We supply machine builders with robot arms, which they bolt into their own cells for loading machines and packing, beside people and without a fence.
We need a six-axis collaborative robot arm. The controller cabinet and stop button exist and are not part of this request.

1. Payload: 6 kg, with its centre at the tool face, in every pose.
2. Reach: 914 mm from the shoulder axis to the last wrist axis.
3. Speed: at least 130°/s at base and shoulder, 160°/s at the elbow and 200°/s at the wrist.
4. Travel: at least 300° each way from the middle on base, shoulder and wrist axes, and 140° each way at the elbow.
5. Repeatability: ±0.05 mm.
6. Mass: no more than 23 kg, so that one fitter may lift it.
7. Stand: four M8 screws and two 8 mm pins, all on a 132 mm circle; the pins lie opposite each other, midway between screws.
8. Tool side: ISO 9409-1-50-4-M6, and an eight-pole M8 socket with 24 V for grippers.
9. Supply: 48 V DC from the cabinet, about 250 W in usual work.
10. Surroundings: indoor workshops, IP54. No cable may run outside the arm.
11. People: the arm must notice contact (ISO/TS 15066) and show its state by a light near the tool, seen from all sides.
12. Power failure: the loaded arm stays where it is.
13. Service: a worn joint comes off whole at the customer's site, with hand tools.
14. Volume: 1,200 arms a year.
15. Cost: at most EUR 6,500 an arm ex works without cabinet, and EUR 250,000 for tooling.

The designer's answer:

## What 6 kg at full reach asks of each axis

The worst pose is the level arm with the wrist turned so that the tool face lies furthest out. The wrist's offsets of 96.5 and 92 mm stand square to each other and add √(96.5² + 92²) = 133 mm. The load then hangs 427 + 390.5 + 133 = 951 mm from the shoulder.

My mass budget is 4.45 kg for each large joint, 2.7 for the elbow joint, 1.4 for each wrist joint, and 4.4 for base, links and tool unit: 20 kg in all. Mass times lever is 5.7 kg m for the payload and 6.1 for the arm, so the shoulder holds 11.8 × 9.81 = 116 N m. The same sum gives 52 N m at the elbow and 9 at the wrist.

| | Base, shoulder | Elbow | Wrist (3) |
|---|---|---|---|
| Gravity, worst | 116 N m (shoulder) | 52 | 9 |
| Motor × ratio | 1.4 × 120 | 0.75 × 100 | 0.25 × 80 |
| Lasting torque, after 25 to 30% gear loss | 126 N m | 56 | 14 |
| Joint peak | 200 N m | 107 | 30 |
| Gear rating, average / peak | 140 / 217 N m | 64 / 107 | 14 / 30 |
| Brake, through the gear | 180 N m | 80 | 24 |
| Output bearing: peak as tilt / static rating | 6.2 / 21 kN | 4.0 / 11 | 1.6 / 4.4 |
| Speed, joint / motor | 150°/s / 3,000 rpm | 180 / 3,000 | 230 / 3,070 |

The shoulder and elbow keep only 8 to 9% over gravity in lasting torque. That stays open until the joints are weighed and the gear loss is measured; if it falls short, both need longer motors, and the elbow's adds to the shoulder's load. A payload whose centre lies well beyond the flange must be lighter.

## Six closed joints, in three sizes

| Choice | Alternative | Why it loses |
|---|---|---|
| Three joint sizes | One size | 6 × 4.45 = 26.7 kg, over 23 kg before any link |
| | Large joint at the elbow | Adds 1.75 × 9.81 × 0.427 = 7 N m: 123 of 126 at the shoulder |
| Strain wave gears | Planetary gears with 3′ of backlash | 0.8 mm of play at 914 mm |
| Drive board in each joint | Drives in the cabinet | 18 motor leads fill 40 of the 62 mm² in the base joint's liner, before brakes and encoders |
| Housings cast on sand cores | Milled from solid | The base housing starts as a 4.8 kg block, mostly chips |
| | Pressure die cast | Steel cores can't draw past the web and the narrowed port |

Cost also favours closed joints. The two large joints share all their inner pieces, as do the three wrist joints, and one drive board serves base, shoulder and elbow.

## One stack around a hollow shaft

From the output flange, each joint stacks a crossed roller bearing, strain wave gear, frameless motor, spring brake, two encoders, heat sink and drive board.

The cast housing doesn't centre the gear. The steel spacer and front shield pilot on the circular spline itself, with ground seats, whose fits keep the fixed shaft bearing within 0.015 mm of the spline's axis, before the seats' own run-out. The second bearing floats under a wave washer, so the warm shaft can grow.

One encoder reads the motor and one the output. The output ring has 19 bits: 2π × 914 / 524,288 = 0.011 mm at full reach. The twist between both encoders, with motor current, shows contact.

## Wires that turn with the joint

Slip rings would turn without end, but six sets cost money and length. Instead, three loose wires of 2.1 mm (supply, return and a twisted quad; the last joint needs only the latter two) pass through each joint's steel tube in a PTFE liner. Rubber grips hold them 127, 113 and 99 mm apart. A full turn in a wrist is 360° / 0.099 m = 3,600° per metre. This is the arm's least proven feature. Wires with 0.05 mm strands are chosen for it, and each section can be replaced. A torsion test must show their life before release.

## Housings, links and seams

The housings have 3.5 mm walls and an inner barrel on 7 mm ribs. Barrel and ribs have 1° of draft, so that the core box's plug draws. In the large joints the two outer ribs sweep up into the wall, because the arm's moment passes there. I estimate 36 MPa there for each 100 N m of arm weight, so 42 MPa at 116 N m, 72 at the 200 N m peak, and more under sideways loads. A356-T6 endures about 90 MPa in smooth bars, less with pores. An endurance test must confirm it; if it fails, the ribs must be thickened.

The upper arm is a tube of Ø94 × 5 mm. Its section modulus is 29,500 mm³, so 200 N m gives 7 MPa; stiffness and the joints' diameters set its size.

A large seam has twelve M4 bolts on Ø104. At 200 N m each must hold 200 / (12 × 0.052) = 320 N by friction, or 2.1 kN of preload at 0.15. The 3.2 mm under the housing's skirt admits a thin open spanner. A silicone ring hides the bolts and presses a PTFE ring on the flange, so only PTFE rubs.

## Materials and processes at 1,200 a year

| Pieces | Material | Process |
|---|---|---|
| 6 housings, elbow bend | A356, T6 | Gravity die cast on shell cores, bored, painted |
| Base, link tubes, tool adapter and flange, rear shields, heat sinks | 6061-T6 | Turned, milled |
| Caps; light ring | PC-ABS; PC | Injection moulded |
| Output flanges, spacers, front shields, seal sleeves | C45 | Turned, fits ground where they centre |
| Rotor shafts, cable tubes | 42CrMo4 | Turned, milled, ground; the tubes hardened first |
| Seal tracks | 100Cr6 | Turned, hardened, ground |
| Clamp rings | Spring steel | Laser cut |
| Base cover, guard plates | 5052 | Laser cut |
| Bands, seam rings | Silicone | Pressed |
| Slide rings | Filled PTFE | Turned |
| Gaskets, thermal pads | Silicone | Die cut |
| Boards | FR4 | Placed and reflowed |

Gears, motors, bearings, brakes, encoders, seals and plugs are bought.

## Building it, and taking a joint off

Each joint is stacked along its axis on the piece that holds its output flange, so a straight driver reaches the gear, motor and board screws. The wrist is built backward from the tool unit. The link tubes then join base, elbow and wrist, and bands cover their screws.

For service, the fitter unplugs the joint under its own cap and its neighbour's (under the base floor for the base joint; inside the tool unit, once that is unbolted, for the last), rolls the seam ring aside, springs off the slit PTFE ring and backs the bolts out. At a link tube he slides the band away and removes the radial screws.

## Check against the brief

| Need | Verdict |
|---|---|
| 1 Payload | Wrist met by calculation: 9 of 14 N m. Shoulder and elbow not shown: 116 of 126 and 52 of 56 N m rest on estimated masses and gear loss; with so little in hand, the windings' heat when they hold the level arm is to be tested too |
| 2 Reach | Met: 427 + 390.5 + 96.5 = 914 mm |
| 3 Speed | 150, 180 and 230°/s by ratio; under load to be tested |
| 4 Travel | Base met: ±360°. Wrist joints met one at a time: ±360°; with the wrist folded back along the forearm, the tool could strike it, so the controller must be set to stop them 25 mm apart. Shoulder missed on a stand: its joint turns ±360°, but the arm meets the stand on the way, on a wide table at about 105° from upright. A 427 mm upper arm can't pass a table 162.5 mm below its shoulder, so release waits for the buyer's answer: is a joint that turns ±360° enough, with the controller stopping the arm short of the stand? Elbow met: the controller must stop it at ±140° (neither stop is in the model yet), since from about 150° the wrist can strike the shoulder joint. The wrist reaches 162 mm from its first axis, so at 140° it clears the upper arm by 390.5 × sin 40° − 58.5 − 162 = 30 mm, however it is turned |
| 5 Repeatability | To be tested |
| 6 Mass | Met: about 20 of 23 kg, by the budget |
| 7, 8 Interfaces | Met: four M8 and, midway, two opposite 8 mm pins on Ø132; four M6 and a 6 mm pin on Ø50; eight-pole M8 socket, 24 V |
| 9 Supply | 48 V met. 250 W missed on paper: motors 240 W, brakes and gate drivers 15, boards 6, tool side up to 24, in all 285 W. The motors must average 205 W, or the buyer allow more; to be tested |
| 10 IP54, no outer cables | Cables met; sealing to be tested |
| 11 Contact, light | Light ring seen from all sides: met; its brightness at the four posts, and contact forces, to be tested |
| 12 Power failure | Met for an arm at rest: brakes hold 180, 80 and 24 N m against 116, 52 and 9; how far a moving arm runs on is to be tested |
| 13 Service | Met; for the base joint the arm must first come off its stand |
| 14 Volume | Processes chosen for it; not shown until cycle times and suppliers' capacity are worked out |
| 15 Cost | Not costed, which must be done before release; shared joints, two drive boards and gravity castings serve it |

Weak spots: the life of the twisted wires, the small torque margin at shoulder and elbow, the ribs' fatigue life, and wear of the PTFE rings. I estimate that their preload falls to a third after about 1,000 km of sliding; a wear test must set when they are changed.

design.py (build123d, millimetres) builds the pieces and their assembly, and ends with product, the parts list, where each made piece names the folder of its shop programs. Its other words: bodies: what moves as one, the first standing still; joins: how the copies of a body hold; joints: a tree, each at 0 in the pose drawn; couples: gears, screws, belts and cables; cables: drawn only; order: each copy with the way it comes from, and how far; show: about six seconds of the product at work; stands: false if it is held, hung or bolted down; mounted: what a wall, door or bench holds; carries: the load of its use; yearly: how many are made in a year; spec: the ratings, loads, sizes and flows of such a product; drives: what moves each axis; tools: tool points with their payload; tolerances: datums, sizes and fits that matter, by piece. Part 1 of 3:

FILE: design.py
"""Six-axis collaborative robot arm: 6 kg payload, 914 mm reach."""

import functools
import math
from collections import defaultdict, namedtuple

from build123d import *


# ---- Axes
SHOULDER_HEIGHT = 162.5
UPPER_ARM = 427
FOREARM = 390.5
UPPER_ARM_OFFSET = 132  # beside the base axis
FOREARM_OFFSET = 20
WRIST_OFFSET = 147.5
WRIST_LENGTH = 96.5
TOOL_LENGTH = 92

SHOULDER_ANGLE = 28.7
ELBOW_ANGLE = 86.5
WRIST_1_ANGLE = 76.4
WRIST_2_ANGLE = -9
WRIST_3_ANGLE = -12

# ---- Threads: pitch, clearance hole
PITCH = {2.5: 0.45, 3: 0.5, 4: 0.7, 5: 0.8, 6: 1, 8: 1, 20: 1.5}
CLEARANCE = {2.5: 2.9, 3: 3.4, 4: 4.5, 5: 5.5, 6: 6.6, 8: 9}
SOCKET_HEAD = {2.5: (4.5, 2), 3: (5.5, 2.5), 4: (7, 3), 5: (8.5, 4), 6: (10, 5)}  # ISO 4762: head, key
BUTTON_HEAD = {2.5: (4.7, 1.3, 1.5), 3: (5.7, 1.65, 2)}  # ISO 7380: head, height, key
HEX_HEAD = {3: (5.5, 2), 4: (7, 2.8)}  # ISO 4017: across flats, height
SUNK_HEAD = 2.24  # ISO 10642: head over thread diameter
PAN_HEAD = (5.6, 2.4)  # M3, with a captive O-ring under it; the ring is left out
DRILL_POINT = 118

# ---- Fits
PILOT_PLAY = 0.06  # H7/f7, off the spigot
# Front shield and spacer pilot on the circular spline itself. These seats, and those of the roller bearing and the fixed bearing,
#   are ground K5 on h5 and drawn line to line: together they let the fixed bearing stand 0.015 off the spline's axis, and the cup 0.017.
SPACER_PLAY, SPLINE_PLAY = 0.3, 0.5  # the housing stands clear of both
K5 = {30: (-0.008, 0.001), 50: (-0.009, 0.002), 80: (-0.01, 0.003), 120: (-0.013, 0.002)}  # ISO 286, up to this diameter
CENTRE_PLAY = 0.01  # H6/h6, for both shields in the barrel's one bore
GROUND_RUN_OUT, TURNED_RUN_OUT = 0.01, 0.015  # between the seats of one piece
GLUE_PLAY = 0.06
BEARING_GRIP, TUBE_GRIP = 0.01, 0.006  # k5
SEAT_PLAY = 0.01  # H6, round a floating bearing's outer ring
PRESS_GRIP = 0.03  # H7/r6
NOSE_GRIP = 0.04  # H7/u6: 0.015 at the least
TRACK_GRIP = 0.025  # N6 on the k5 journal
DOWEL_GRIP = 0.02  # in aluminium
GEAR_DOWEL_GRIP = 0.005  # JS6/m6, in the roller bearing's hardened ring
TOOL_DOWEL_PLAY = 0.05  # the pilot centres the tool flange, and the dowels only clock it
LEAD_IN = 0.5
SEAL_LEAD = 25  # degrees, on every edge that a lip or an O-ring passes
O_RING_SQUEEZE = 0.25
EDGE = 0.3

# ---- Common to all joints
FLANGE_RIM = 3
FLANGE_PLATE = 3.5  # leaves 3.2 under the skirt for a spanner
FLANGE_HUB = 3.5
SEAM_WIDTH, SEAM_GAP = 4, 0.3  # the rubber ring, and its gap to the flange
RUBBER = 1.2  # rings and bands
STRETCH = 0.01  # of bands and seam rings, which lie between two shoulders; their outside is drawn as fitted
SQUEEZE = 0.1  # of rubber in a bore
SEAM_RIB = (2.5, 2)  # free and fitted height of the rubber behind the slide ring
SKIRT_LIP = 0.6  # centres the rubber ring
SLIDE_WALL, SLIDE_PLAY = 1, 0.2
SKIRT_RELIEF = 4.8  # lets the seam bolts back out
BAND_WIDTH = 17.5
SPIGOT_LENGTH = 18
SPIGOT_WALL = 6
RIB, GUSSET = 7, 5  # at their top and foot; each rib carries a lug or a cap boss
CORE_DRAFT, SIDE_DRAFT = 1, 4  # on the core box's plug, and in its two sides
CAST_FILLET = 1.5  # between the ribs, where web and barrel are loaded; the core's other edges are drawn sharp
BOSS_R = 3.2
BOSS_DEPTH = 17
LUG_RELIEF = 0.7
SPOT_D, SPOT_SHIFT = 8, 0.4
SPACER_PILOT = 3
PILOT_LIP = 3  # of the spacer round the roller bearing, and of the front shield round the spline
COLLAR_PILOT = 3  # of the spline's collar in the spacer
SPACER_LEDGE = (0.7, 1.5)  # inside the O-ring's groove: wide, high
CAN_WALL, CAN_SHOULDER = 1.25, 0.8  # round the stator
REAR_PLATE = 6
SHIELD_WEB = 1  # between the lip seal and the fixed bearing
CLAMP_RING, CLAMP_SCREWS = (5.5, 1), (4, 2.5, 6)  # beyond the bearing, thick; count, thread, length
CLAMP_NIP = 0.15  # the fixed bearing stands so far out of its seat, and 0.03 at its least width
RING_LAND = 2  # shoulders on a bearing's outer ring
LEAD_SLOT = 3.6
WAVE_HEIGHT = (1.7, 1)  # free and fitted, over the floating bearing
CAM_GAP = 1  # from wave generator to front shield
SNAP_RING = (1.5, 1.2, 0.35)  # wide, thick, depth of its groove
NOSE = (-7, -2.5)  # of the rotor shaft, for the seal sleeve: from, to
TUBE_SEAL_W = 3
AIR_GAP = 0.6
MAGNET_OVERHANG, MAGNET_COLLAR = 2, 0.8
SLOTS, POLES = 18, 20
FLAT = 0.4  # driving flats of rotor shaft and cable tube
BRAKE_SPIGOT, BRAKE_FOOT = 1.5, 3
CODE_RING, CODE_HUB, CODE_GAP = 2, 0.5, 0.5
READER, READ_HEAD = 1, 1
SINK_PLATE, LEG_GRIP = 2, 15  # the heat sink's plate, and its legs under their screws' heads
PAD = (0.5, 0.4, 150)  # thermal pad: free and fitted thickness, degrees that it spans
SLEEVE = 4
BOARD = 1.6
GUARD, GROMMET_HOLE, GROMMET_LIP = 1, 10, 1.2
SEAM_DOWEL = (3, 8)
GEAR_DOWEL, GEAR_DOWEL_SEAT, GEAR_DOWEL_WAY = 3, 5, 3.1  # as long as the gear screws, whose holes it lines up
PILLAR_ANGLES, BRAKE_ANGLES = (60, 180, 300), (0, 120, 240)

# ---- Plugs and harness
PORT_PLUG_ANGLE, BRAKE_PLUG_ANGLE, TUBE_PLUG_ANGLE, SENSOR_PLUG_ANGLE, MOTOR_PLUG_ANGLE = 0, 32, 120, 155, 240
SENSOR_PLUG, BRAKE_PLUG = (6, 8, 3), (6, 4, 3)  # JST SH, side entry, mated
HARNESS_PLUG, HARNESS_PITCH, HARNESS_PIN = (16, 14, 5.5), 4.5, 1.8  # side entry, mated
WIRE_D, WIRE_PITCH, WIRE_BEND = 2.1, 2.4, 6.3
WIRE_GRIP, BUSH_HEAD = 2.5, 0.5
LINER_WALL, LINER_PLAY = 0.5, 0.1
WIRE_RISE, WIRE_SWAY = 10, 8  # the leaning turn from a plug back over the guard plate

# ---- Caps
CAP_WALL = 2.2
CAP_CROWN = 2.5
CAP_CORNER = 7
CAP_DRAFT = 1.5
CAP_SEAT = 7  # screw seats below the crown
CAP_HOLE = 3.6
NOTCH_R, NOTCH_FLARE = 3.4, 15
POST_DRAFT = 0.6
BEAD = ((1, 0), (0.98, 2), (0.2, 3.2), (-2.4, 3.9))  # standing out, above the rim
GASKET_GAP = 1.2
GASKET = (1.8, 1.5)  # wide, thick; of silicone sheet, 30 Shore A

# ---- The three joint sizes. z runs along the joint's axis toward the cap, from the port's axis; the port looks along +x.
JOINT_SIZES = dict(
    name=("Large", "Middle", "Small"),
    radius=(58.5, 47.5, 37),
    blend=(61, 51.5, 41),  # where the crotch runs out, along both axes
    face=(-68.5, -59.5, -49.5),  # the output flange's seat
    rim=(42, 36, 28),  # the slanted rim, on the axis
    slant=(20, 20, 22.5),
    crown=(74, 68, 63.5),
    cap_screw_r=(50.5, 42, 30.5),
    cap_angles=((45, 135, 225, 315), (45, 135, 225, 315), (60, 180, 300)),
    # housing and ports
    wall=(3.5, 3.5, 3.5),
    web=(7.5, 7.5, 6.5),
    barrel_r=(48, 39, 28.5),  # at the web
    gusset=(12, 0, 0),  # how far the two outer ribs run out up the wall
    rib_angles=((90, 135, 180, 225, 270), (90, 135, 180, 225, 270), (120, 180, 240)),
    lug_angles=((20, 90, 180, 270, 340), (20, 90, 180, 270, 340), (25, 120, 240, 335)),
    port_bore=(95, 73, 56),
    port_ring=(9, 9, 7),
    seam_r=(52, 41, 31.3),
    seam_bolts=((12, 4, 12), (10, 4, 12), (8, 3, 10)),  # count, thread, length
    spigot_d=(105, 85, 64),
    link_screws=((12, 5, 12), (10, 4, 10), (8, 4, 10)),
    # crossed roller bearing, with width and bolt circles to order
    roller_d=(65, 53, 37),
    roller=(5, 3.5, 2),
    roller_h=(15, 13, 11),
    roller_thread=(6.5, 5, 5),
    output_r=(25, 21, 14.5),
    output_screws=((12, 5, 12), (10, 4, 10), (6, 3, 8)),
    # strain wave set, with bore, pilot collar and bolt circles to order
    frame=(25, 20, 14),
    ratio=(120, 100, 80),
    gear_d=(85, 70, 50),  # roller bearing, circular spline and stator alike
    gear_bore=(20, 16, 11),
    spline_w=(10, 7.5, 6),
    gear_r=(37.5, 31, 22.5),
    gear_screws=((12, 4, 40), (12, 3, 35), (8, 2.5, 30)),
    cup_d=(63.5, 50.8, 35.6),
    cup_length=(32, 29, 24),
    cup_way=(67, 54, 39),  # the spline's collar, and the bore of the gear room's O-rings
    cord=(1, 1, 0.6),
    groove_w=(1.5, 1.5, 1),
    cup_boss=((48, 4), (39, 3), (27.5, 3)),
    cup_r=(18, 14.5, 10),
    cup_screws=((10, 6, 12), (10, 5, 10), (10, 3, 8)),
    # motor and shaft
    stack=(13, 10, 8),
    winding=(5.5, 5, 4),
    stator_bore=(63, 51, 35),
    rotor_bore=(51, 40, 26),
    bearing_code=(6805, 6804, 6802),
    journal=(25, 20, 15),
    bearing_d=(37, 32, 24),
    bearing_w=(7, 7, 5),
    track_d=(28, 24, 18),
    seal_d=(35, 32, 24),
    seal_w=(4, 4, 3),
    circlip=((22.9, 1.2), (18, 1.2), (13.4, 1)),  # DIN 471: groove, thickness
    front_plate=(4, 3, 3),
    rear_shoulder=(1.5, 1.5, 2),
    wave_washer=((4, 0.35, 36), (4, 0.3, 37), (3, 0.25, 18)),  # waves, strip, newtons as fitted
    square=(21, 17, 13),  # across the flats that drive brake disc and motor code ring
    ring_seat=(23, 18.5, 13.8),
    shaft_bore=(14, 14, 11),
    nose_d=(18, 18, 13),
    # cable tube with its seal and bearing
    tube_d=(13, 13, 10),
    tube_bore=(10, 10, 7),
    tube_seal_d=(19, 19, 14),
    tube_bearing_code=(6701, 6701, 679),
    tube_bearing=((12, 18, 4), (12, 18, 4), (9, 14, 4.5)),
    # brake, encoders, heat sink, boards and wires
    brake_r=(28, 27, 19),
    brake_h=(16, 11, 11),
    code_r=(19, 16, 12),
    electrics=("Arm", "Arm", "Wrist"),
    small_thread=(3, 3, 2.5),
    pillar_r=(32, 32, 22.5),
    leg_w=(20, 20, 17),
    leg_screw_angle=(11, 11, 13),  # beside the board's screw
    pad_r=(26.5, 26.5, 18.5),
    board_r=(37.5, 37.5, 26.5),
    board_hole=(22, 22, 17.5),
    plug_r=(27, 27, 17),
    motor_plug_r=(33, 33, 22.5),
    plug_pitch=(3.5, 3.5, 2.5),
    plug_pin=(1.7, 1.7, 1.2),
    plug_w=(6, 6, 5),
    plug_h=(16, 16, 14),
    lead_r=(35, 31.5, 21.5),
    lead_d=(2, 1.8, 1.4),
    wire_way=(50.3, 41.5, 31.3),
    # ratings: N m at the joint, degrees a second
    rated=(126, 56, 14),
    peak=(200, 107, 30),
    speed=(150, 180, 230),
)


class JointSize:
    """One column of JOINT_SIZES, with the levels that stack up from the output flange."""

    def __init__(s, column):
        vars(s).update({key: row[column] for key, row in JOINT_SIZES.items()})
        s.bore_r = s.gear_d / 2
        s.pilot = s.output_screws[1]  # as deep as the screws' heads
        s.hub_d = s.gear_bore + 4
        s.bearing = (s.journal, s.bearing_d, s.bearing_w)
        s.tube_end = s.tube_bearing[0]
        s.bush_d = s.tube_d - 1.5
        s.shaft_end = s.journal - 1
        s.shaft_neck = s.journal - 0.2
        s.spacer_r = s.bore_r + 2
        s.can_r = s.bore_r + CAN_WALL
        s.lug_r = s.bore_r + 4.5
        s.brake_screw_r = s.brake_r - 3
        s.reader_r = s.brake_r - EDGE
        s.sink_r = s.pillar_r + s.small_thread + 1
        s.side_plug_r = s.board_r - 4
        s.slide_r = s.radius - RUBBER - SLIDE_WALL
        s.gland = s.cord * (1 - O_RING_SQUEEZE)
        s.hub_step = round(2 * (s.hub_d - 2 * s.gland)) / 2
        s.clamp_r = s.bearing_d / 2 + CLAMP_RING[0]
        s.skirt = s.face + FLANGE_RIM + SEAM_GAP + SEAM_WIDTH - SKIRT_LIP
        s.roller_z = s.face + FLANGE_PLATE
        s.roller_top = s.roller_z + s.roller_h
        s.cup_z = s.roller_top - 1
        s.gear_top = s.cup_z + s.cup_length
        s.web_top = s.gear_top - s.spline_w
        s.web_z = s.web_top - s.web
        s.spacer_top = s.web_z + SPACER_PILOT
        s.tube_seal_z = s.web_top + NOSE[0] - TUBE_SEAL_W
        s.front_z = s.gear_top + s.seal_w + SHIELD_WEB
        s.front_top = s.front_z + s.bearing_w
        s.rotor_z = s.front_top + CLAMP_RING[1] + 2
        s.stack_z = s.rotor_z + MAGNET_OVERHANG
        s.barrel_step = s.gear_top - PILOT_LIP - LEAD_IN
        s.rotor_top = s.stack_z + s.stack + MAGNET_OVERHANG
        s.rear_z = s.rotor_top + s.rear_shoulder
        s.rear_top = s.rear_z + s.bearing_w
        s.deck = s.rear_top + WAVE_HEIGHT[1] + BRAKE_SPIGOT
        s.lug_top = s.deck - REAR_PLATE
        s.barrel_top = s.lug_top - 3
        s.motor_ring_z = s.deck + s.brake_h + CODE_GAP
        s.reader_z = s.motor_ring_z + CODE_RING + CODE_GAP + READ_HEAD
        s.pillar = round(s.reader_z - s.deck - BRAKE_FOOT)
        s.output_ring_z = s.reader_z + READER + READ_HEAD + CODE_GAP
        s.sink_z = s.output_ring_z + CODE_RING + CODE_HUB
        s.pad_z = s.sink_z + SINK_PLATE
        s.board_z = s.pad_z + PAD[1]
        s.board_top = s.board_z + BOARD
        s.guard_z = s.board_top + SLEEVE
        s.tube_length = s.sink_z + s.tube_bearing[2] + LEAD_IN - s.face
        s.bush_z = s.face - s.pilot - BUSH_HEAD
        s.grommet_top = s.guard_z + GUARD + GROMMET_LIP
        s.liner = s.guard_z - GROMMET_LIP - EDGE - s.bush_z - WIRE_GRIP
        s.seat = s.crown - CAP_SEAT


LARGE, MIDDLE, SMALL = map(JointSize, range(3))

# A port ends in a bolt ring for the next joint's flange, or in a spigot for a link tube.
Housing = namedtuple("Housing", "size port spigot")
BASE_HOUSING = Housing(LARGE, UPPER_ARM_OFFSET + LARGE.face, False)
SHOULDER_HOUSING = Housing(LARGE, 69, True)
ELBOW_HOUSING = Housing(MIDDLE, 62, True)
WRIST_1_HOUSING = Housing(SMALL, 50, True)
WRIST_2_HOUSING = Housing(SMALL, WRIST_OFFSET - FOREARM_OFFSET + SMALL.face, False)
WRIST_3_HOUSING = Housing(SMALL, WRIST_LENGTH + SMALL.face, False)

# ---- Elbow bend and link tubes
BEND_FACE = UPPER_ARM_OFFSET - FOREARM_OFFSET + MIDDLE.face
BEND_PORT = 63.5
BEND_R = 51.5
Tube = namedtuple("Tube", "wide narrow length radius bore flare")  # flare: from, to
UPPER_TUBE = Tube(LARGE, MIDDLE, UPPER_ARM - SHOULDER_HOUSING.port - ELBOW_HOUSING.port, 47, 84, (23, 37))
FOREARM_TUBE = Tube(MIDDLE, SMALL, FOREARM - BEND_PORT - WRIST_1_HOUSING.port, 36.5, 63, (21, 35))
FLARE_RADII = (5, 36)

# ---- Base
FOOT_R = 75
BASE_HEIGHT = SHOULDER_HEIGHT + LARGE.face
BASE_FLARE = (23, 61)
BASE_RADII = (35, 50)
BASE_BORE = 100
FOOT_PCD = 132  # four M8
FOOT_DOWEL = (8, 10)
POCKET_FLOOR = 25
POCKET_FLANK = 39.5  # leaves an ISO 4762 M8 head the play of its hole
POCKET_CORNER = 7.5
WASHER_SEAT = (17, 2)  # for ISO 7089 M8, cut under the pocket's flanks
COVER_R, COVER, COVER_RECESS, COVER_SCREW_R = 60, 1.5, 4.5, 56
COVER_ANGLES = (22.5, 112.5, 202.5, 292.5)
INLET_Z, INLET_FACE, INLET_SPOT, INLET_THREAD, INLET_LENGTH = 20, 69, 34, 20, 20
INLET_COLLAR, INLET_COUPLING = (24, 4), 16  # across flats and height; the coupling's end
FILTER_SIDE, FILTER_HOLES, FILTER_PILLAR = 60, 50, 12
FILTER_PLUG_X, FILTER_PLUG_Y = 11, -20
FILTER_Z = COVER_RECESS + FILTER_PILLAR

# ---- Tool unit: z runs outward from the last output flange
TOOL_FACE = TOOL_LENGTH + SMALL.face
ADAPTER = 9
LIGHT_WIDTH, LIGHT_WALL = 9.5, 2
LIGHT_GASKET, LIGHT_GAP = 1, 0.8
TOOL_LEAD_X, TOOL_PLUG = -12, (6, 13.5, 3.7)
TOOL_RIM, TOOL_STEP = 63, 6.5  # ISO 9409-1-50-4-M6
TOOL_RECESS, TOOL_PCD, TOOL_THREAD, TOOL_PIN = 31.5, 50, 6, 6  # ISO 9409-1-50-4-M6
SOCKET_Z, SOCKET_FLAT, SOCKET_FLAT_W = 27, 34, 12
SOCKET_THREAD, SOCKET_COLLAR, SOCKET_HEIGHT, SOCKET_LENGTH = 8, 1.5, 8.5, 8
SOCKET_CAP = (10, 8.5, 2)  # across, high, radius of its edge
POST_R, POST_W, POST_PILOT, TOOL_SCREW_R = 34.8, 12, 2.5, 32
TOOL_DOWEL, TOOL_DOWEL_ANGLES = (2.5, 10), (54, 216)  # uneven, so that the flange fits one way only
TOOL_ROOM, TOOL_WELL, TOOL_FLOOR = 56, 36, 33
TOOL_BOARD_R, TOOL_BOARD_SCREW_R = 27, 22
TOOL_LAND, TOOL_RELIEF = 5.5, 1.5  # the board lies on four lands, so far above the floor
TOOL_BOARD_Z = ADAPTER + LIGHT_WIDTH


# ---- Sketches and features that many pieces share
UP = (Align.CENTER, Align.CENTER, Align.MIN)
DOWN = (Align.CENTER, Align.CENTER, Align.MAX)
OVER = Rot(180, 0, 0)

# A drilled hole runs down the z axis of its place. kind: plain, tapped, reamed, flat or sunk.
Drilled = namedtuple("Drilled", "place d depth kind through", defaults=("plain", True))


def polar(r, angles, z=0):
    return [Rot(0, 0, angle) * Pos(r, 0, z) for angle in angles]


def spaced(count):
    """Even angles that leave the x axis free for a dowel."""
    return [(k + 0.5) * 360 / count for k in range(count)]


def eased(corners):
    """A closed outline from corners (r, z), (r, z, chamfer) or (r, z, "R", radius).

    Gives (r, z, radius of the arc that ends there; positive turns left)."""
    out = []
    for before, (r, z, *ease), after in zip(corners[-1:] + corners, corners, corners[1:] + corners[:1]):
        here = Vector(r, z)
        come, go = (here - Vector(*before[:2])).normalized(), (Vector(*after[:2]) - here).normalized()
        if not ease:
            out.append((r, z, 0))
            continue
        turn = math.atan2(come.cross(go).Z, come.dot(go))
        radius = math.copysign(ease[1], turn) if ease[0] == "R" else 0
        reach = radius * math.tan(turn / 2) if radius else ease[0]
        start, end = here - come * reach, here + go * reach
        out += [(start.X, start.Y, 0), (end.X, end.Y, radius)]
    return out


def half_section(corners):
    points = eased(corners)
    with BuildSketch(Plane.XZ) as sketch:
        with BuildLine():
            for start, (r, z, radius) in zip(points[-1:] + points, points):
                if radius:
                    RadiusArc(start[:2], (r, z), -radius)
                else:
                    Line(start[:2], (r, z))
        make_face()
    return sketch.sketch


def ring_profile(inner, outer, low, high):
    return [(inner, low), (outer, low), (outer, high), (inner, high)]


def ring_section(inner, outer, low, high):
    return half_section(ring_profile(inner, outer, low, high))


def flared(r, angle, length):
    """A round end whose flanks open out along +x."""
    touch = Vector(0, r).rotate(Axis.Z, angle)
    mouth = touch + Vector(length, 0).rotate(Axis.Z, angle)
    with BuildSketch() as sketch:
        with BuildLine():
            Polyline(touch, mouth, (mouth.X, -mouth.Y), (touch.X, -touch.Y))
            ThreePointArc((touch.X, -touch.Y), (-r, 0), touch)
        make_face()
    return sketch.sketch


def ramp(rise):
    """Length of a seal's lead-in that rises so far."""
    return rise / math.tan(math.radians(SEAL_LEAD))


def o_ring_groove(s):
    """In a face of the gear room, inside the ring of screws: inner and outer radius, from, to."""
    outer = s.cup_way / 2 + s.cord
    return outer - s.groove_w, outer, 0, s.gland


def pilot_drill(hole):
    """Diameter and full depth of the drill that goes first."""
    if hole.kind == "tapped":
        return hole.d - PITCH[hole.d], hole.depth + (0 if hole.through else 3 * PITCH[hole.d])
    if hole.kind == "reamed":
        return round(hole.d - 0.2, 1), hole.depth + (0 if hole.through else 1)
    return hole.d, hole.depth


@functools.cache
def hole_shape(*sizes):
    hole = Drilled(None, *sizes)
    r, (drill, deep) = hole.d / 2, pilot_drill(hole)
    mouth, floor = [(r, 0), (0, 0)], [(0, -hole.depth), (r, -hole.depth)]
    if hole.kind == "sunk":
        sink = SUNK_HEAD * math.floor(hole.d) / 2 + EDGE
        mouth = [(r, r - sink), (sink + 1, 1), (0, 1)]
    if not hole.through and hole.kind != "flat":
        tip = drill / 2 / math.tan(math.radians(DRILL_POINT / 2))
        floor = [(0, -deep - tip), (drill / 2, -deep), (drill / 2, -hole.depth), (r, -hole.depth)]
    with BuildPart() as shape:
        revolve(half_section(floor + mouth), Axis.Z)
    return shape.part


def drillings(holes):
    return [hole.place * hole_shape(*hole[1:]) for hole in holes]


def turned(profile, holes=()):
    with BuildPart() as piece:
        revolve(half_section(profile), Axis.Z)
        if holes:
            add(drillings(holes), mode=Mode.SUBTRACT)
    return piece.part


def seam_holes(s, face, depth):
    """The threads and the dowel hole that take an output flange on this face."""
    count, thread, _ = s.seam_bolts
    return [
        *(Drilled(face * at, thread, depth, "tapped") for at in polar(s.seam_r, spaced(count))),
        Drilled(face * Pos(s.seam_r, 0), SEAM_DOWEL[0] - DOWEL_GRIP, depth, "reamed"),
    ]


def gear_holes(s, top, depth):
    """The ways for the gear screws and their dowel."""
    count, thread, _ = s.gear_screws
    return [
        *(Drilled(at, CLEARANCE[thread], depth) for at in polar(s.gear_r, spaced(count), top)),
        Drilled(Pos(s.gear_r, 0, top), GEAR_DOWEL_WAY, depth),
    ]


def link_screw_places(s, r):
    """Radial places under the middle of a band; z runs along the link from the port's shoulder."""
    return [at * Rot(0, 90, 0) for at in polar(r, spaced(s.link_screws[0]), BAND_WIDTH / 2)]


def spigot_holes(s, face):
    return [Drilled(face * at, s.link_screws[1], SPIGOT_WALL + 0.5, "tapped") for at in link_screw_places(s, s.spigot_d / 2)]


def spigot_waste(s):
    """What is cut from a port to leave its spigot."""
    r, end = (s.spigot_d - PILOT_PLAY) / 2, SPIGOT_LENGTH
    return turned([(r, 0), (s.radius + 1, 0), (s.radius + 1, end + 1), (r - 1 - LEAD_IN, end + 1), (r, end - LEAD_IN)])


def seat_waste(r, depth):
    """A bore with its lead-in, down from z = 0."""
    return turned([(0, -depth), (r, -depth), (r, -LEAD_IN), (r + LEAD_IN, 0), (0, 0)])


def port_face(x):
    return Plane.YZ.offset(x).location


# ---- Joint housings
def tee(radius, blend, low, high, port):
    """Two equal cylinders that meet in a swept crotch, which fades out toward the sides."""
    with BuildPart() as body:
        with BuildSketch(Plane.XZ):
            with BuildLine():
                Line((0, -blend), (0, blend))
                RadiusArc((0, blend), (blend, 0), -blend)
                RadiusArc((blend, 0), (0, -blend), -blend)
            make_face()
        extrude(amount=radius, both=True)
        for side in (1, -1):
            with BuildSketch(Plane.XY.offset(side * blend)):
                Circle(radius)
                Rectangle(radius, 2 * radius, align=(Align.MIN, Align.CENTER), mode=Mode.INTERSECT)
            revolve(axis=Axis((blend, 0, side * blend), (0, -side, 0)), revolution_arc=90)
        with BuildSketch():
            Circle(radius)
            Rectangle(radius, 2 * radius, align=(Align.MAX, Align.CENTER), mode=Mode.INTERSECT)
        extrude(amount=blend, both=True)
        for plane, start, end in ((Plane.XY, blend, high), (Plane.XY, -blend, low), (Plane.YZ, blend, port)):
            with BuildSketch(plane.offset(start)):
                Circle(radius)
            extrude(amount=end - start)
    return body.part


def rim_plane(s, lift=0):
    slant = math.radians(s.slant)
    return Plane((0, 0, s.rim + lift), (math.cos(slant), 0, math.sin(slant)), (-math.sin(slant), 0, math.cos(slant)))


def cap_posts(s):
    """For each cap screw: its angle, the level of its spot face, and its length."""
    out = []
    for angle in s.cap_angles:
        level = round(s.rim + s.cap_screw_r * math.cos(math.radians(angle)) * math.tan(math.radians(s.slant)) - 2.5)
        out.append((angle, level, 5 * math.ceil((s.seat - level + 5) / 5)))
    return out


def port_end(h):
    return h.port + SPIGOT_LENGTH * h.spigot


def port_way(s, spigot):
    """Radius of a port's cored opening."""
    return s.spigot_d / 2 - SPIGOT_WALL if spigot else s.port_bore / 2 - 1.5


def housing_skin(h):
    s = h.size
    with BuildPart() as skin:
        add(tee(s.radius, s.blend, s.skirt, s.crown, port_end(h)))
        split(bisect_by=rim_plane(s), keep=Keep.BOTTOM)
        revolve(ring_section(s.radius - RUBBER, s.radius + 1, s.skirt, s.skirt + SKIRT_LIP), Axis.Z, mode=Mode.SUBTRACT)
        if h.spigot:
            add(port_face(h.port) * spigot_waste(s), mode=Mode.SUBTRACT)
    return skin.part


def core_spread(height):
    return height * math.tan(math.radians(CORE_DRAFT))


def gussets(s):
    """The arm's moment passes through the two outer ribs, so their tops sweep up into the wall."""
    root, wall = s.lug_r + 2.5, s.radius - s.wall + EDGE
    with BuildPart() as pair:
        with BuildSketch(Plane.YZ):
            with Locations((root, s.barrel_top + s.gusset)):
                Rectangle(s.radius - root, s.gusset + 1, align=(Align.MIN, Align.MAX))
                Ellipse(wall - root, s.gusset, mode=Mode.SUBTRACT)
            mirror(about=Plane.YZ)
        extrude(amount=GUSSET, both=True)
        with BuildSketch(Plane.XY.offset(s.barrel_top - 2)):
            Rectangle(GUSSET, 3 * s.radius)
        extrude(amount=2 * s.gusset, taper=CORE_DRAFT, mode=Mode.INTERSECT)
    return pair.part


def ribbed_barrel(s, stock):
    """Barrel, ribs, lugs and rear cap bosses. All stand on the web and taper upward, so that one plug draws out of the core."""
    tall, lug = s.barrel_top - s.web_top, s.lug_top - s.web_top
    lean, inner = core_spread(tall), s.bore_r - stock
    with BuildPart() as barrel:
        revolve(half_section([(inner, s.web_top), (s.barrel_r, s.web_top), (s.barrel_r - lean, s.barrel_top), (inner + lean, s.barrel_top)]), Axis.Z)
        with BuildSketch(Plane.XY.offset(s.web_top)):
            with Locations(polar(s.bore_r + 1, s.rib_angles)):
                Rectangle(s.radius / 2, RIB + 2 * lean, align=(Align.MIN, Align.CENTER))
        extrude(amount=tall, taper=CORE_DRAFT)
        with Locations(polar(s.lug_r, s.lug_angles, s.web_top)):
            Cone(BOSS_R + core_spread(lug), BOSS_R - core_spread(stock), lug + stock, align=UP)
        for angle, level, _ in cap_posts(s):
            if angle in s.rib_angles:
                with BuildSketch(Plane.XY.offset(s.barrel_top - 1)):
                    with Locations(polar(s.cap_screw_r + s.radius / 8, [angle])):
                        SlotCenterToCenter(s.radius / 4, 2 * (BOSS_R + core_spread(level - s.barrel_top + 1)))
                extrude(amount=s.rim - s.barrel_top, taper=CORE_DRAFT)
        if s.gusset:
            add(gussets(s))
    return barrel.part


def hanging_bosses(s):
    """The two cap bosses over the port run out to the wall along y, the way that the core box's sides open."""
    angle, level, _ = cap_posts(s)[0]
    foot = Pos(polar(s.cap_screw_r, [angle], level - BOSS_DEPTH)[0].position)
    with BuildPart() as pair:
        extrude(foot * Rot(0, 0, 90) * flared(BOSS_R, SIDE_DRAFT, s.radius / 2), s.radius, both=True)
        split(bisect_by=Plane(foot * Rot(-SIDE_DRAFT, 0, 0)), keep=Keep.TOP)
        mirror(about=Plane.XZ)
    return pair.part


def port_ring(s, spigot):
    """Narrows a cored room to a port's opening, from z = 0 on. Its back is a flat cone, for draft."""
    way, far, slope = port_way(s, spigot), s.radius + 12, math.tan(math.radians(SIDE_DRAFT))
    back = [(r, (s.radius - s.wall - r) * slope) for r in (way, far)]
    return turned([*back, (far, 2 * s.radius), (way, 2 * s.radius)])


def housing_room(h, stock=0, past=2):
    """The room round the web, the ribbed barrel, the cap bosses and the port ring. Two cores form it, which meet at the web's underside."""
    s = h.size
    neck = h.port - (SPIGOT_WALL if h.spigot else s.port_ring)
    wide, way = 4 * s.radius, s.cup_way / 2 - stock
    with BuildPart() as room:
        add(tee(s.radius - s.wall, s.blend, s.skirt - past, s.crown + past, port_end(h) + past))
        add(port_face(neck) * port_ring(s, h.spigot), mode=Mode.SUBTRACT)
        with BuildSketch(Plane.XY.offset(s.web_z)):  # web
            with Locations((min(neck, s.blend) + 1.5, 0)):
                Rectangle(wide, wide, align=(Align.MAX, Align.CENTER))
        extrude(amount=s.web, taper=CORE_DRAFT, mode=Mode.SUBTRACT)
        if stock:
            with Locations((0, 0, s.web_top)):
                Cylinder(s.bore_r + 1, stock, align=UP, mode=Mode.SUBTRACT)
        with Locations((0, 0, s.web_z)):  # the way for the cup
            Cone(way, way + core_spread(s.web + stock), s.web + stock, align=UP)
        add(ribbed_barrel(s, stock), mode=Mode.SUBTRACT)
        add(hanging_bosses(s), mode=Mode.SUBTRACT)
        first_rib = s.bore_r * math.cos(math.radians(s.rib_angles[0]))
        on_floor = lambda p: abs(p.Z - s.web_top) < 0.01 and p.X < first_rib - 1 and math.hypot(p.X, p.Y) > s.spacer_r
        at_barrel = lambda p: math.hypot(p.X, p.Y) < s.barrel_r + 1
        fillet([edge for edge in room.edges() if on_floor(edge @ 0.5) or any(on_floor(edge @ t) and at_barrel(edge @ t) for t in (0, 1))], CAST_FILLET)
    return room.part


def housing_holes(h):
    s, face = h.size, port_face(h.port)
    return [
        *gear_holes(s, s.web_top, s.web - SPACER_PILOT),
        *(Drilled(at, 3, 7.5, "tapped", False) for at in polar(s.lug_r, s.lug_angles, s.lug_top)),
        *(Drilled(*polar(s.cap_screw_r, [angle], level), 3, 11, "tapped", False) for angle, level, _ in cap_posts(s)),
        *(spigot_holes(s, face) if h.spigot else seam_holes(s, face, s.port_ring)),
    ]


def housing(h):
    s = h.size
    with BuildPart() as piece:
        add(housing_skin(h))
        add(housing_room(h), mode=Mode.SUBTRACT)
        with Locations((0, 0, s.barrel_top)):
            Cylinder(s.can_r + LUG_RELIEF, s.deck - s.barrel_top, align=UP, mode=Mode.SUBTRACT)
        add(Pos(0, 0, s.barrel_top) * seat_waste(s.can_r, s.barrel_top - s.barrel_step), mode=Mode.SUBTRACT)
        with Locations((0, 0, s.web_top)):
            Cylinder(s.bore_r + SPLINE_PLAY / 2, s.spline_w, align=UP, mode=Mode.SUBTRACT)
        with Locations((0, 0, s.web_z)):
            Cylinder((s.cup_way + SPLINE_PLAY) / 2, s.web, align=UP, mode=Mode.SUBTRACT)
        add(Pos(0, 0, s.web_z) * OVER * seat_waste(s.spacer_r + SPACER_PLAY / 2, SPACER_PILOT), mode=Mode.SUBTRACT)
        with Locations((0, 0, s.skirt)):
            Cylinder(s.slide_r, SKIRT_RELIEF, align=UP, mode=Mode.SUBTRACT)
        if not h.spigot:
            add(port_face(h.port) * seat_waste(s.port_bore / 2, s.pilot + 1), mode=Mode.SUBTRACT)
        for angle, level, _ in cap_posts(s):
            with Locations(polar(s.cap_screw_r - SPOT_SHIFT, [angle], level)):
                Cylinder(SPOT_D / 2, 2 * SPOT_D, align=UP, mode=Mode.SUBTRACT)
        add(drillings(housing_holes(h)), mode=Mode.SUBTRACT)
    return piece.part


# ---- Caps
def slanted_circle(s, r, lift):
    with BuildSketch(rim_plane(s, lift)) as sketch:
        Ellipse(r / math.cos(math.radians(s.slant)), r)
    return sketch.sketch


def dome(s, wall):
    """The cap's tapered side, round corner and crown, or the same one wall further in."""
    low = s.rim - s.radius * math.tan(math.radians(s.slant)) - 1
    foot, top = s.radius - wall, s.crown - wall
    edge = (foot - (top - CAP_CROWN - low) * math.tan(math.radians(CAP_DRAFT)), top - CAP_CROWN)
    with BuildPart() as body:
        with BuildSketch(Plane.XZ) as sketch:
            with BuildLine():
                Polyline((0, top), (0, low), (foot, low), edge)
                TangentArc((0, top), edge, tangent=(1, 0))
            make_face()
            fillet(sketch.vertices().sort_by_distance(edge)[0], CAP_CORNER - wall)
        revolve(axis=Axis.Z)
    return body.part


def notches(s, r):
    """Round about each screw, and opening out toward the cap's side."""
    notch = flared(r, NOTCH_FLARE, 12)
    with BuildSketch() as sketch:
        with Locations(polar(s.cap_screw_r, s.cap_angles)):
            add(notch)
    return sketch.sketch


def cap_skin(s):
    with BuildPart() as skin:
        add(dome(s, 0))
        split(bisect_by=rim_plane(s, GASKET_GAP + 1), keep=Keep.TOP)
        loft([slanted_circle(s, s.radius + out, GASKET_GAP + up) for out, up in BEAD], ruled=True)
        with BuildSketch(Plane.XY.offset(s.seat)):  # notches for the screw heads
            add(notches(s, NOTCH_R))
        extrude(amount=CAP_SEAT, taper=-3, mode=Mode.SUBTRACT)
    return skin.part


def cap_columns(s):
    """The screw posts, which stand on the housing's spot faces and so set the gasket's squeeze."""
    spread = math.tan(math.radians(POST_DRAFT))
    with BuildPart() as columns:
        for angle, level, _ in cap_posts(s):
            tall = s.seat - 1 - level
            with Locations(polar(s.cap_screw_r, [angle], level)):
                Cone(BOSS_R, BOSS_R + tall * spread, tall, align=UP)
    return columns.part


def cap_bores(s):
    spread = math.tan(math.radians(POST_DRAFT))
    with BuildPart() as bores:
        for angle, level, _ in cap_posts(s):
            tall = s.seat - level
            with Locations(polar(s.cap_screw_r, [angle], level)):
                Cone(CAP_HOLE / 2 + tall * spread, CAP_HOLE / 2, tall, align=UP)
    return bores.part


def cap_room(s):
    with BuildPart() as room:
        add(dome(s, CAP_WALL))
        with BuildSketch(Plane.XY.offset(s.seat - CAP_WALL)):  # walls of the notches
            add(notches(s, NOTCH_R + 1.5))
        extrude(amount=CAP_SEAT + CAP_WALL, taper=-3, mode=Mode.SUBTRACT)
        for angle, level, _ in cap_posts(s):  # a rib ties each post to the side
            with BuildSketch(Plane.XY.offset(level - 3)):
                with Locations(polar(s.cap_screw_r + 6, [angle])):
                    Rectangle(10, 4.5)
            extrude(amount=s.seat - level + 2, taper=-POST_DRAFT, mode=Mode.SUBTRACT)
    return room.part


def cap(s):
    with BuildPart() as piece:
        add(cap_skin(s))
        add(cap_room(s), mode=Mode.SUBTRACT)
        add(cap_columns(s))
        add(cap_bores(s), mode=Mode.SUBTRACT)
    return piece.part


def gasket_outline(s, inside):
    """The gasket's outer or inner edge, in the plane of the rim."""
    r = s.radius - 0.1 - GASKET[0] * inside
    with BuildSketch() as sketch:
        Ellipse(r / math.cos(math.radians(s.slant)), r)
    return sketch.sketch


def cap_gasket(s):
    with BuildPart() as piece:
        extrude(gasket_outline(s, False), GASKET[1])
        extrude(gasket_outline(s, True), GASKET[1], mode=Mode.SUBTRACT)
    return piece.part


# ---- Seams
def band_profile(s):
    return ring_profile((s.radius - RUBBER) * (1 - STRETCH), s.radius, 0, BAND_WIDTH)


def band(s):
    return turned(band_profile(s))


def seam_ring_profile(s):
    """Silicone of 30 Shore A. z runs from the skirt to the free edge; the inner rib presses the slide ring on the flange with 0.25 MPa."""
    bore, rib, end = (s.radius - RUBBER) * (1 - STRETCH), s.slide_r * (1 - STRETCH), SKIRT_LIP + SEAM_RIB[0]
    return [(bore, 0), (s.radius, 0), (s.radius, SEAM_WIDTH), (bore, SEAM_WIDTH), (bore, end), (rib, end), (rib, SKIRT_LIP), (bore, SKIRT_LIP)]


def seam_ring(s):
    return turned(seam_ring_profile(s))


def slide_ring_profile(s):
    """Runs on the flange's turned and nickel-plated face, at 0.04 MPa m/s at the most."""
    return ring_profile(s.slide_r, s.slide_r + SLIDE_WALL, 0, s.skirt - SEAM_RIB[1] - s.face - FLANGE_RIM)


def slide_ring(s):
    # One slanted knife cut lets it spring off the seam bolts; the rubber holds the cut shut, and it is left out
    return turned(slide_ring_profile(s))


# ---- Turned pieces of a joint
def output_flange_profile(s):
    """An O-ring on the hub's step shuts the gear room toward the output."""
    way, seat, hub = s.bush_d / 2, s.tube_d / 2, (s.hub_d - PILOT_PLAY / 2) / 2
    pilot, step, top = (s.port_bore - PILOT_PLAY) / 2, s.slide_r - SLIDE_PLAY, FLANGE_PLATE + FLANGE_HUB
    gland = top + EDGE - s.groove_w
    return [
        (way, -s.pilot, EDGE), (pilot, -s.pilot, LEAD_IN), (pilot, 0), (s.radius, 0, EDGE), (s.radius, FLANGE_RIM),
        (step, FLANGE_RIM), (step, FLANGE_PLATE), (hub, FLANGE_PLATE), (hub, gland, 0.2), (s.hub_step / 2, gland), (s.hub_step / 2, top, 0.1),
        (seat, top, LEAD_IN), (seat, 0), (way, 0),
    ]


def output_flange_holes(s):
    bolts, screws = s.seam_bolts, s.output_screws
    under = [at * Rot(180, 0, 0) for at in polar(s.output_r, spaced(screws[0]), -s.pilot)]
    return [
        *(Drilled(at * Rot(180, 0, 0), CLEARANCE[bolts[1]], FLANGE_PLATE) for at in polar(s.seam_r, spaced(bolts[0]))),
        Drilled(Pos(s.seam_r, 0) * Rot(180, 0, 0), SEAM_DOWEL[0] + 0.03, FLANGE_PLATE, "reamed"),
        *(Drilled(at, CLEARANCE[screws[1]], s.pilot + FLANGE_PLATE) for at in under),
        *(Drilled(at, SOCKET_HEAD[screws[1]][0] + 1, s.pilot, "flat", False) for at in under),
    ]


def output_flange(s):
    return turned(output_flange_profile(s), output_flange_holes(s))


def tube_flank(s, stock=0):
    """The cable tube's ground outside. The cone leads the seal's lip onto the shank, and then seats the output code ring."""
    shank, end, shoulder = (s.tube_d + PRESS_GRIP) / 2 + stock, (s.tube_end + TUBE_GRIP) / 2 + stock, s.output_ring_z - s.face
    return [(shank, 0), (shank, shoulder - ramp(shank - end)), (end, shoulder), (end, s.tube_length)]


def cable_tube_profile(s, stock=0):
    """Hardened and plunge ground. The seal runs on the shank, and the bearing sits on the end."""
    bore, (foot, *cone, top) = s.tube_bore / 2, tube_flank(s, stock)
    return [(bore, 0, EDGE), (*foot, EDGE + stock), *cone, (*top, EDGE + stock), (bore, s.tube_length, 0.2)]


def cable_tube(s):
    with BuildPart() as piece:
        revolve(half_section(cable_tube_profile(s)), Axis.Z)
        with Locations((s.tube_end / 2 - FLAT, 0, s.output_ring_z - s.face)):
            Box(2, s.tube_d, s.tube_length, align=(Align.MIN, Align.CENTER, Align.MIN), mode=Mode.SUBTRACT)
    return piece.part


def spacer_height(s):
    return s.spacer_top - s.roller_top


def gear_spacer_profile(s, stock=0):
    """Centres the roller bearing on the circular spline's collar, which an O-ring seals in the mouth."""
    seat, way, top = s.bore_r - stock, s.cup_way / 2 - stock, spacer_height(s)
    gland, ledge, ledge_top = s.cup_way / 2 + s.gland, o_ring_groove(s)[0] - SPACER_LEDGE[0], SPACER_LEDGE[1]
    return [
        (seat, -PILOT_LIP, LEAD_IN), (s.spacer_r, -PILOT_LIP, EDGE), (s.spacer_r, top, LEAD_IN), (gland, top), (gland, top - s.groove_w),
        (way, top - s.groove_w), (way, ledge_top), (ledge, ledge_top, LEAD_IN), (ledge, 0), (seat, 0),
    ]


def gear_spacer_holes(s):
    return [hole._replace(place=OVER * hole.place) for hole in gear_holes(s, 0, spacer_height(s))]


def grooved(s, profile, holes):
    with BuildPart() as piece:
        revolve(half_section(profile), Axis.Z)
        revolve(ring_section(*o_ring_groove(s)), Axis.Z, mode=Mode.SUBTRACT)
        add(drillings(holes), mode=Mode.SUBTRACT)
    return piece.part


def gear_spacer(s):
    return grooved(s, gear_spacer_profile(s), gear_spacer_holes(s))


def hub_height(s):
    return s.front_top - CLAMP_NIP - s.gear_top


def clamp_screw_places(s, z):
    return polar(s.clamp_r - CLAMP_RING[0] / 2, spaced(CLAMP_SCREWS[0]), z)


def front_shield_profile(s, stock=0):
    """Steel, for the gear screws' heads and the fixed bearing. Its lip pilots on the circular spline, and its rim centres the housing."""
    r, pilot, seat = s.can_r - CENTRE_PLAY / 2 + stock, s.bore_r - stock, s.bearing_d / 2 - stock
    web, floor, top = s.bearing_d / 2 - RING_LAND, s.front_z - s.gear_top, hub_height(s)
    return [
        (s.seal_d / 2 + EDGE, 0), (pilot, 0), (pilot, -PILOT_LIP, EDGE), (r, -PILOT_LIP, LEAD_IN), (r, s.front_plate),
        (s.clamp_r, s.front_plate, "R", 1), (s.clamp_r, top, EDGE), (seat, top, EDGE), (seat, floor),
        (web, floor), (web, s.seal_w), (s.seal_d / 2, s.seal_w), (s.seal_d / 2, ramp(EDGE)),
    ]


def front_shield_holes(s):
    _, thread, length = CLAMP_SCREWS
    threads = (Drilled(at, thread, length - EDGE, "tapped", False) for at in clamp_screw_places(s, hub_height(s)))
    return [*gear_holes(s, s.front_plate, s.front_plate), *threads]


def front_shield(s):
    return grooved(s, front_shield_profile(s), front_shield_holes(s))


def clamp_ring(s):
    """Hard strip. The screws dish it by the nip, and it then holds the fixed bearing's outer ring down with about 1 kN."""
    with BuildPart() as piece:
        with BuildSketch():
            Circle(s.clamp_r)
            Circle(s.bearing_d / 2 - RING_LAND, mode=Mode.SUBTRACT)
            with Locations(clamp_screw_places(s, 0)):
                Circle(CLEARANCE[CLAMP_SCREWS[1]] / 2, mode=Mode.SUBTRACT)
        extrude(amount=CLAMP_RING[1])
    return piece.part


def track_length(s):
    return s.front_z - s.gear_top + CAM_GAP


def track_bore(s):
    return s.journal + BEARING_GRIP - TRACK_GRIP


def track_ring_profile(s, stock=0):
    """The lip seal's hardened track. It goes on behind the fixed bearing, whose inner ring the wave generator holds up through it."""
    bore, r, low, top = track_bore(s) / 2 - stock, s.track_d / 2 + stock, -stock, track_length(s) + stock
    tip, ease = s.track_d / 2 - 0.4 - stock / ramp(1), EDGE + 2 * stock
    return [(bore, low, ease), (tip, low), (r, low + ramp(r - tip)), (r, top, ease), (bore, top, ease)]


def track_ring(s):
    return turned(track_ring_profile(s))


def rear_shield_profile(s):
    """The stator is bonded in its can and lifts out with it, which bares the gear screws. The plain bore slips over the floating bearing."""
    can, seat, ears = s.can_r - CENTRE_PLAY / 2, (s.bearing_d + SEAT_PLAY) / 2, s.lug_r + BOSS_R + 0.5
    end, shoulder, mouth = (z - s.lug_top for z in (s.stack_z, s.stack_z + s.stack, s.rear_z))
    way = s.bore_r - CAN_SHOULDER
    return [
        (s.bore_r, end, EDGE), (can, end, EDGE), (can, 0), (ears, 0), (ears, REAR_PLATE), (seat, REAR_PLATE, EDGE), (seat, mouth, LEAD_IN),
        (way, mouth), (way, shoulder), (s.bore_r, shoulder),
    ]


def rear_shield_trough(s):
    """Room for the windings: inner and outer radius, from, to."""
    return s.bearing_d / 2 + 2, s.bore_r - CAN_SHOULDER, s.rear_z - s.lug_top, 0

def rear_shield_outline(s, rounded=True):
    with BuildSketch() as sketch:
        Circle(s.bore_r + 1.8)
        with Locations(polar(s.lug_r - 3, s.lug_angles)):
            SlotCenterToCenter(6, 2 * BOSS_R)
        roots = [v for v in sketch.vertices() if abs(math.hypot(v.X, v.Y) - s.bore_r - 1.8) < 0.01 and abs(v.Y) > 0.01]
        if rounded:
            fillet(roots, 2.2)
    return sketch.sketch


def lead_slot(s, more=0):
    with BuildSketch() as sketch:
        with Locations(polar(s.lead_r, [MOTOR_PLUG_ANGLE])):
            SlotCenterToCenter(4 * s.plug_pitch, LEAD_SLOT + 2 * more, rotation=90)
    return sketch.sketch


def leg_screw_places(s, z):
    return polar(s.pillar_r, [angle + s.leg_screw_angle for angle in PILLAR_ANGLES], z)


def rear_shield_holes(s):
    threads = leg_screw_places(s, REAR_PLATE) + polar(s.brake_screw_r, BRAKE_ANGLES, REAR_PLATE)
    return [
        *(Drilled(at, CLEARANCE[3], REAR_PLATE) for at in polar(s.lug_r, s.lug_angles, REAR_PLATE)),
        *(Drilled(at, s.small_thread, REAR_PLATE, "tapped") for at in threads),
    ]


def rear_shield(s):
    with BuildPart() as piece:
        revolve(half_section(rear_shield_profile(s)), Axis.Z)
        extrude(rear_shield_outline(s), s.lug_top - s.barrel_step, both=True, mode=Mode.INTERSECT)
        revolve(ring_section(*rear_shield_trough(s)), Axis.Z, mode=Mode.SUBTRACT)
        extrude(lead_slot(s), REAR_PLATE, mode=Mode.SUBTRACT)
        add(drillings(rear_shield_holes(s)), mode=Mode.SUBTRACT)
    return piece.part


def shaft_ends(s):
    """The wave generator's flat and the brake's square, from and to; z = 0 is the wave generator's outer face."""
    return (NOSE[1], s.spline_w - CAM_GAP), (s.deck + s.brake_h - 4 - s.web_top, s.motor_ring_z + CODE_RING - s.web_top)


def shaft_seats(s):
    """What is ground in one holding, as diameter, from and to: the seats of seal sleeve, wave generator and both bearings."""
    (low, cam), _ = shaft_ends(s)
    front, rear, collar = (z - s.web_top for z in (s.front_top, s.rear_z, s.rear_top + 2.5))
    journal, step = s.journal + BEARING_GRIP, cam + LEAD_IN  # the track ring overhangs the step
    return (s.nose_d + NOSE_GRIP, *NOSE), (s.shaft_end + PRESS_GRIP, low, step), (journal, step, front), (journal, rear, collar)


def rotor_shaft_profile(s, stock=0):
    (nose, tip, _), (end, low, _), (journal, cam, front), (_, rear, collar) = ((d / 2 + stock, *span) for d, *span in shaft_seats(s))
    bore, shoulder, neck = s.shaft_bore / 2, s.journal / 2 + 1.4, s.shaft_neck / 2
    seat, ring = (s.rotor_bore - GLUE_PLAY) / 2, (s.ring_seat - GLUE_PLAY / 2) / 2
    rotor, rotor_top, step = (z - s.web_top for z in (s.rotor_z, s.rotor_top, s.motor_ring_z))
    stop, stop_top = s.rotor_bore / 2 + 1, rotor_top + MAGNET_COLLAR
    return [
        (bore, tip), (nose, tip, EDGE), (nose, low), (end, low, 0.2), (end, cam), (journal, cam, 0.25), (journal, front),
        (shoulder, front), (shoulder, rotor), (seat, rotor, LEAD_IN), (seat, rotor_top), (stop, rotor_top), (stop, stop_top),
        (shoulder, stop_top), (shoulder, rear), (journal, rear), (journal, collar), (neck, collar + LEAD_IN),
        (neck, step), (ring, step), (ring, step + CODE_RING, EDGE), (bore, step + CODE_RING),
    ]


def shaft_grooves(s):
    """For the circlip under the wave generator and the snap ring over the floating bearing: inner and outer radius, from, to."""
    _, thick, deep = SNAP_RING
    z = s.rear_top - s.web_top
    return (s.circlip[0] / 2, s.journal, -s.circlip[1] - 0.1, 0), (s.journal / 2 - deep, s.journal, z, z + thick + 0.05)


def rotor_shaft(s):
    (low, cam), (brake, top) = shaft_ends(s)
    with BuildPart() as piece:
        revolve(half_section(rotor_shaft_profile(s)), Axis.Z)
        for groove in shaft_grooves(s):
            revolve(ring_section(*groove), Axis.Z, mode=Mode.SUBTRACT)
        with Locations((s.shaft_end / 2 - FLAT, 0, low)):
            Box(2, s.journal, cam - low, align=(Align.MIN, Align.CENTER, Align.MIN), mode=Mode.SUBTRACT)
        with BuildSketch(Plane.XY.offset(brake)):
            Circle(s.journal)
            Rectangle(s.square - PILOT_PLAY, s.square - PILOT_PLAY, mode=Mode.SUBTRACT)
        extrude(amount=top - brake, mode=Mode.SUBTRACT)
    return piece.part


def seal_sleeve_profile(s):
    """Carries the inner lip seal. It is pressed on the rotor shaft's nose, wet with retaining compound; z = 0 is the nose's tip."""
    seat, r, top = s.tube_seal_d / 2, s.tube_seal_d / 2 + 1.5, NOSE[1] - NOSE[0]
    return [(seat, -TUBE_SEAL_W, EDGE), (r, -TUBE_SEAL_W, EDGE), (r, top, EDGE), (s.nose_d / 2, top, 0.1), (s.nose_d / 2, 0), (seat, 0)]


def seal_sleeve(s):
    return turned(seal_sleeve_profile(s))


# ---- Heat sinks, boards and their guards
def sector(inner, outer, span):
    """Part of a ring, under the drive board's switches."""
    with BuildSketch() as sketch:
        Polygon((0, 0), *(at.position for at in polar(3 * outer, [MOTOR_PLUG_ANGLE + k * span / 2 for k in (-1, 0, 1)])), align=None)
        Circle(outer, mode=Mode.INTERSECT)
        Circle(inner, mode=Mode.SUBTRACT)
    return sketch.sketch


def star(length, width):
    """Three round-ended arms toward the board's screws."""
    with BuildSketch() as sketch:
        with Locations(polar(length / 2 + 1, PILLAR_ANGLES)):
            SlotCenterToCenter(length - 2, width)
    return sketch.sketch


def heat_sink_profile(s, stock=0):
    """A cup that is centred on the brake. It leads the switches' heat to the rear shield, and its boss holds the cable tube's bearing."""
    pilot, seat, boss = s.brake_r + PILOT_PLAY / 4, (s.tube_bearing[1] + SEAT_PLAY) / 2, s.board_hole / 2 - 0.5
    under, face = s.sink_z - s.deck, s.pad_z - s.deck + stock
    top = under + s.tube_bearing[2]
    return [(pilot, 0, LEAD_IN), (s.sink_r, 0), (s.sink_r, face), (boss, face), (boss, top, EDGE), (seat, top), (seat, under, EDGE), (pilot, under)]


def heat_sink_outline(s):
    with BuildSketch() as sketch:
        add(star(s.sink_r, s.leg_w))
        add(sector(s.leg_w / 4, s.pad_r, 120))
        fillet([corner for corner in sketch.vertices() if math.hypot(corner.X, corner.Y) < s.pillar_r], 5.5)
    return sketch.sketch


def heat_sink_holes(s):
    face, thread = s.pad_z - s.deck, s.small_thread
    return [
        *(Drilled(at, CLEARANCE[thread], face) for at in leg_screw_places(s, face)),
        *(Drilled(at, 2 * thread, face - LEG_GRIP, "flat", False) for at in leg_screw_places(s, face)),
        *(Drilled(at, thread, 7, "tapped", False) for at in polar(s.pillar_r, PILLAR_ANGLES, face + PAD[1])),
    ]


def heat_sink(s):
    with BuildPart() as piece:
        revolve(half_section(heat_sink_profile(s)), Axis.Z)
        extrude(heat_sink_outline(s), s.guard_z - s.deck, mode=Mode.INTERSECT)
        with Locations(polar(s.pillar_r, PILLAR_ANGLES, s.pad_z - s.deck)):  # lands, which set the pad's squeeze
            Cylinder(s.small_thread, PAD[1], align=UP)
        add(drillings(heat_sink_holes(s)), mode=Mode.SUBTRACT)
    return piece.part


def thermal_pad(s):
    """Ceramic-filled silicone, 1.5 W/m K, which also insulates the board's back."""
    with BuildPart() as piece:
        extrude(sector(s.board_hole / 2, s.pad_r, PAD[2]), PAD[0])
        fillet(piece.edges().filter_by(Axis.Z), 2)
    return piece.part


def guard_plate(s):
    with BuildPart() as piece:
        with BuildSketch():
            add(star(s.pillar_r, 2 * s.small_thread + 1.4))
            Circle(GROMMET_HOLE / 2 + 3)
            Circle(GROMMET_HOLE / 2, mode=Mode.SUBTRACT)
            with Locations(polar(s.pillar_r, PILLAR_ANGLES)):
                Circle(CLEARANCE[s.small_thread] / 2, mode=Mode.SUBTRACT)
        extrude(amount=GUARD)
    return piece.part


def power_holes(plugs):
    """For the two power pins of each harness plug."""
    with BuildSketch() as sketch:
        with Locations(plugs), Locations((0, -HARNESS_PITCH), (0, 0)):
            Circle(HARNESS_PIN / 2)
    return sketch.sketch


def drive_board(s):
    """The motor plug lies on +x."""
    with BuildPart() as piece:
        with BuildSketch():
            Circle(s.board_r)
            Circle(s.board_hole / 2, mode=Mode.SUBTRACT)
            with Locations(polar(s.pillar_r, PILLAR_ANGLES)):
                Circle(s.small_thread / 2 + 0.1, mode=Mode.SUBTRACT)
            add(power_holes(polar(s.plug_r, (PORT_PLUG_ANGLE - MOTOR_PLUG_ANGLE, TUBE_PLUG_ANGLE - MOTOR_PLUG_ANGLE))), mode=Mode.SUBTRACT)
            with Locations((s.motor_plug_r, 0)), GridLocations(0, s.plug_pitch, 1, 5):
                Circle(s.plug_pin / 2, mode=Mode.SUBTRACT)
        extrude(amount=BOARD)
    return piece.part


def filter_plug_places():
    """The inlet's plug and the harness's; both mouths look along -y."""
    return [Pos(side * FILTER_PLUG_X, FILTER_PLUG_Y) * Rot(0, 0, -90) for side in (-1, 1)]


def filter_screw_places():
    return GridLocations(FILTER_HOLES, FILTER_HOLES, 2, 2).local_locations


def make_filter_board():
    with BuildPart() as piece:
        with BuildSketch():
            RectangleRounded(FILTER_SIDE, FILTER_SIDE, 5)
            with Locations(filter_screw_places()):
                Circle(1.6, mode=Mode.SUBTRACT)
            add(power_holes(filter_plug_places()), mode=Mode.SUBTRACT)
        extrude(amount=BOARD)
    return piece.part


def make_tool_board():
    with BuildPart() as piece:
        with BuildSketch():
            Circle(TOOL_BOARD_R)
            with Locations(polar(TOOL_BOARD_SCREW_R, spaced(4))):
                Circle(1.35, mode=Mode.SUBTRACT)
            add(power_holes(polar(0, [90])), mode=Mode.SUBTRACT)
        extrude(amount=BOARD)
    return piece.part


# ---- Base
def base_profile():
    s, deck = LARGE, BASE_HEIGHT - LARGE.port_ring - 6
    bore, rebate = BASE_BORE / 2, BASE_BORE / 2 + 2.5
    return [
        (COVER_R + 0.3, 0, EDGE), (FOOT_R, 0, 1), (FOOT_R, BASE_FLARE[0], "R", BASE_RADII[0]), (s.radius, BASE_FLARE[1], "R", BASE_RADII[1]),
        (s.radius, BASE_HEIGHT, EDGE), (s.port_bore / 2, BASE_HEIGHT, LEAD_IN), (s.port_bore / 2, deck),
        (bore, deck), (bore, COVER_RECESS + GASKET_GAP), (rebate, COVER_RECESS + GASKET_GAP), (rebate, COVER_RECESS), (COVER_R + 0.3, COVER_RECESS),
    ]


def inlet_place():
    return Pos(0, INLET_FACE, INLET_Z) * Rot(-90, 0, 0)


def base_holes():
    over = Rot(180, 0, 0)
    return [
        *(hole._replace(through=False) for hole in seam_holes(LARGE, Pos(0, 0, BASE_HEIGHT), 10)),
        *(Drilled(at * over, CLEARANCE[8], POCKET_FLOOR) for at in polar(FOOT_PCD / 2, spaced(4))),
        *(Drilled(at * over, *FOOT_DOWEL, "reamed", False) for at in polar(FOOT_PCD / 2, (0, 180))),
        *(Drilled(at * over, 3, 6, "tapped", False) for at in polar(COVER_SCREW_R, COVER_ANGLES, COVER_RECESS)),
        Drilled(inlet_place(), INLET_THREAD, INLET_FACE - BASE_BORE / 2 + 1.5, "tapped"),
    ]


def make_base():
    with BuildPart() as piece:
        revolve(half_section(base_profile()), Axis.Z)
        with BuildSketch(Plane.XY.offset(POCKET_FLOOR)):  # bolt pockets
            with GridLocations(3 * POCKET_FLANK, 3 * POCKET_FLANK, 2, 2):
                RectangleRounded(POCKET_FLANK, POCKET_FLANK, POCKET_CORNER)
        extrude(amount=BASE_HEIGHT, mode=Mode.SUBTRACT)
        with Locations(polar(FOOT_PCD / 2, spaced(4), POCKET_FLOOR)):
            Cylinder(WASHER_SEAT[0] / 2, WASHER_SEAT[1], align=UP, mode=Mode.SUBTRACT)
        with Locations(inlet_place()):
            Cylinder(INLET_SPOT / 2, FOOT_R, align=UP, mode=Mode.SUBTRACT)
        add(drillings(base_holes()), mode=Mode.SUBTRACT)
    return piece.part


def make_base_cover():
    with BuildPart() as piece:
        with BuildSketch():
            Circle(COVER_R)
            with Locations(polar(COVER_SCREW_R, COVER_ANGLES) + filter_screw_places()):
                Circle(CLEARANCE[3] / 2, mode=Mode.SUBTRACT)
        extrude(amount=COVER)
    return piece.part


def round_gasket(inner, thick):
    return turned(ring_profile(inner, inner + GASKET[0], 0, thick))


def make_base_gasket():
    return round_gasket(BASE_BORE / 2 + EDGE, GASKET[1])
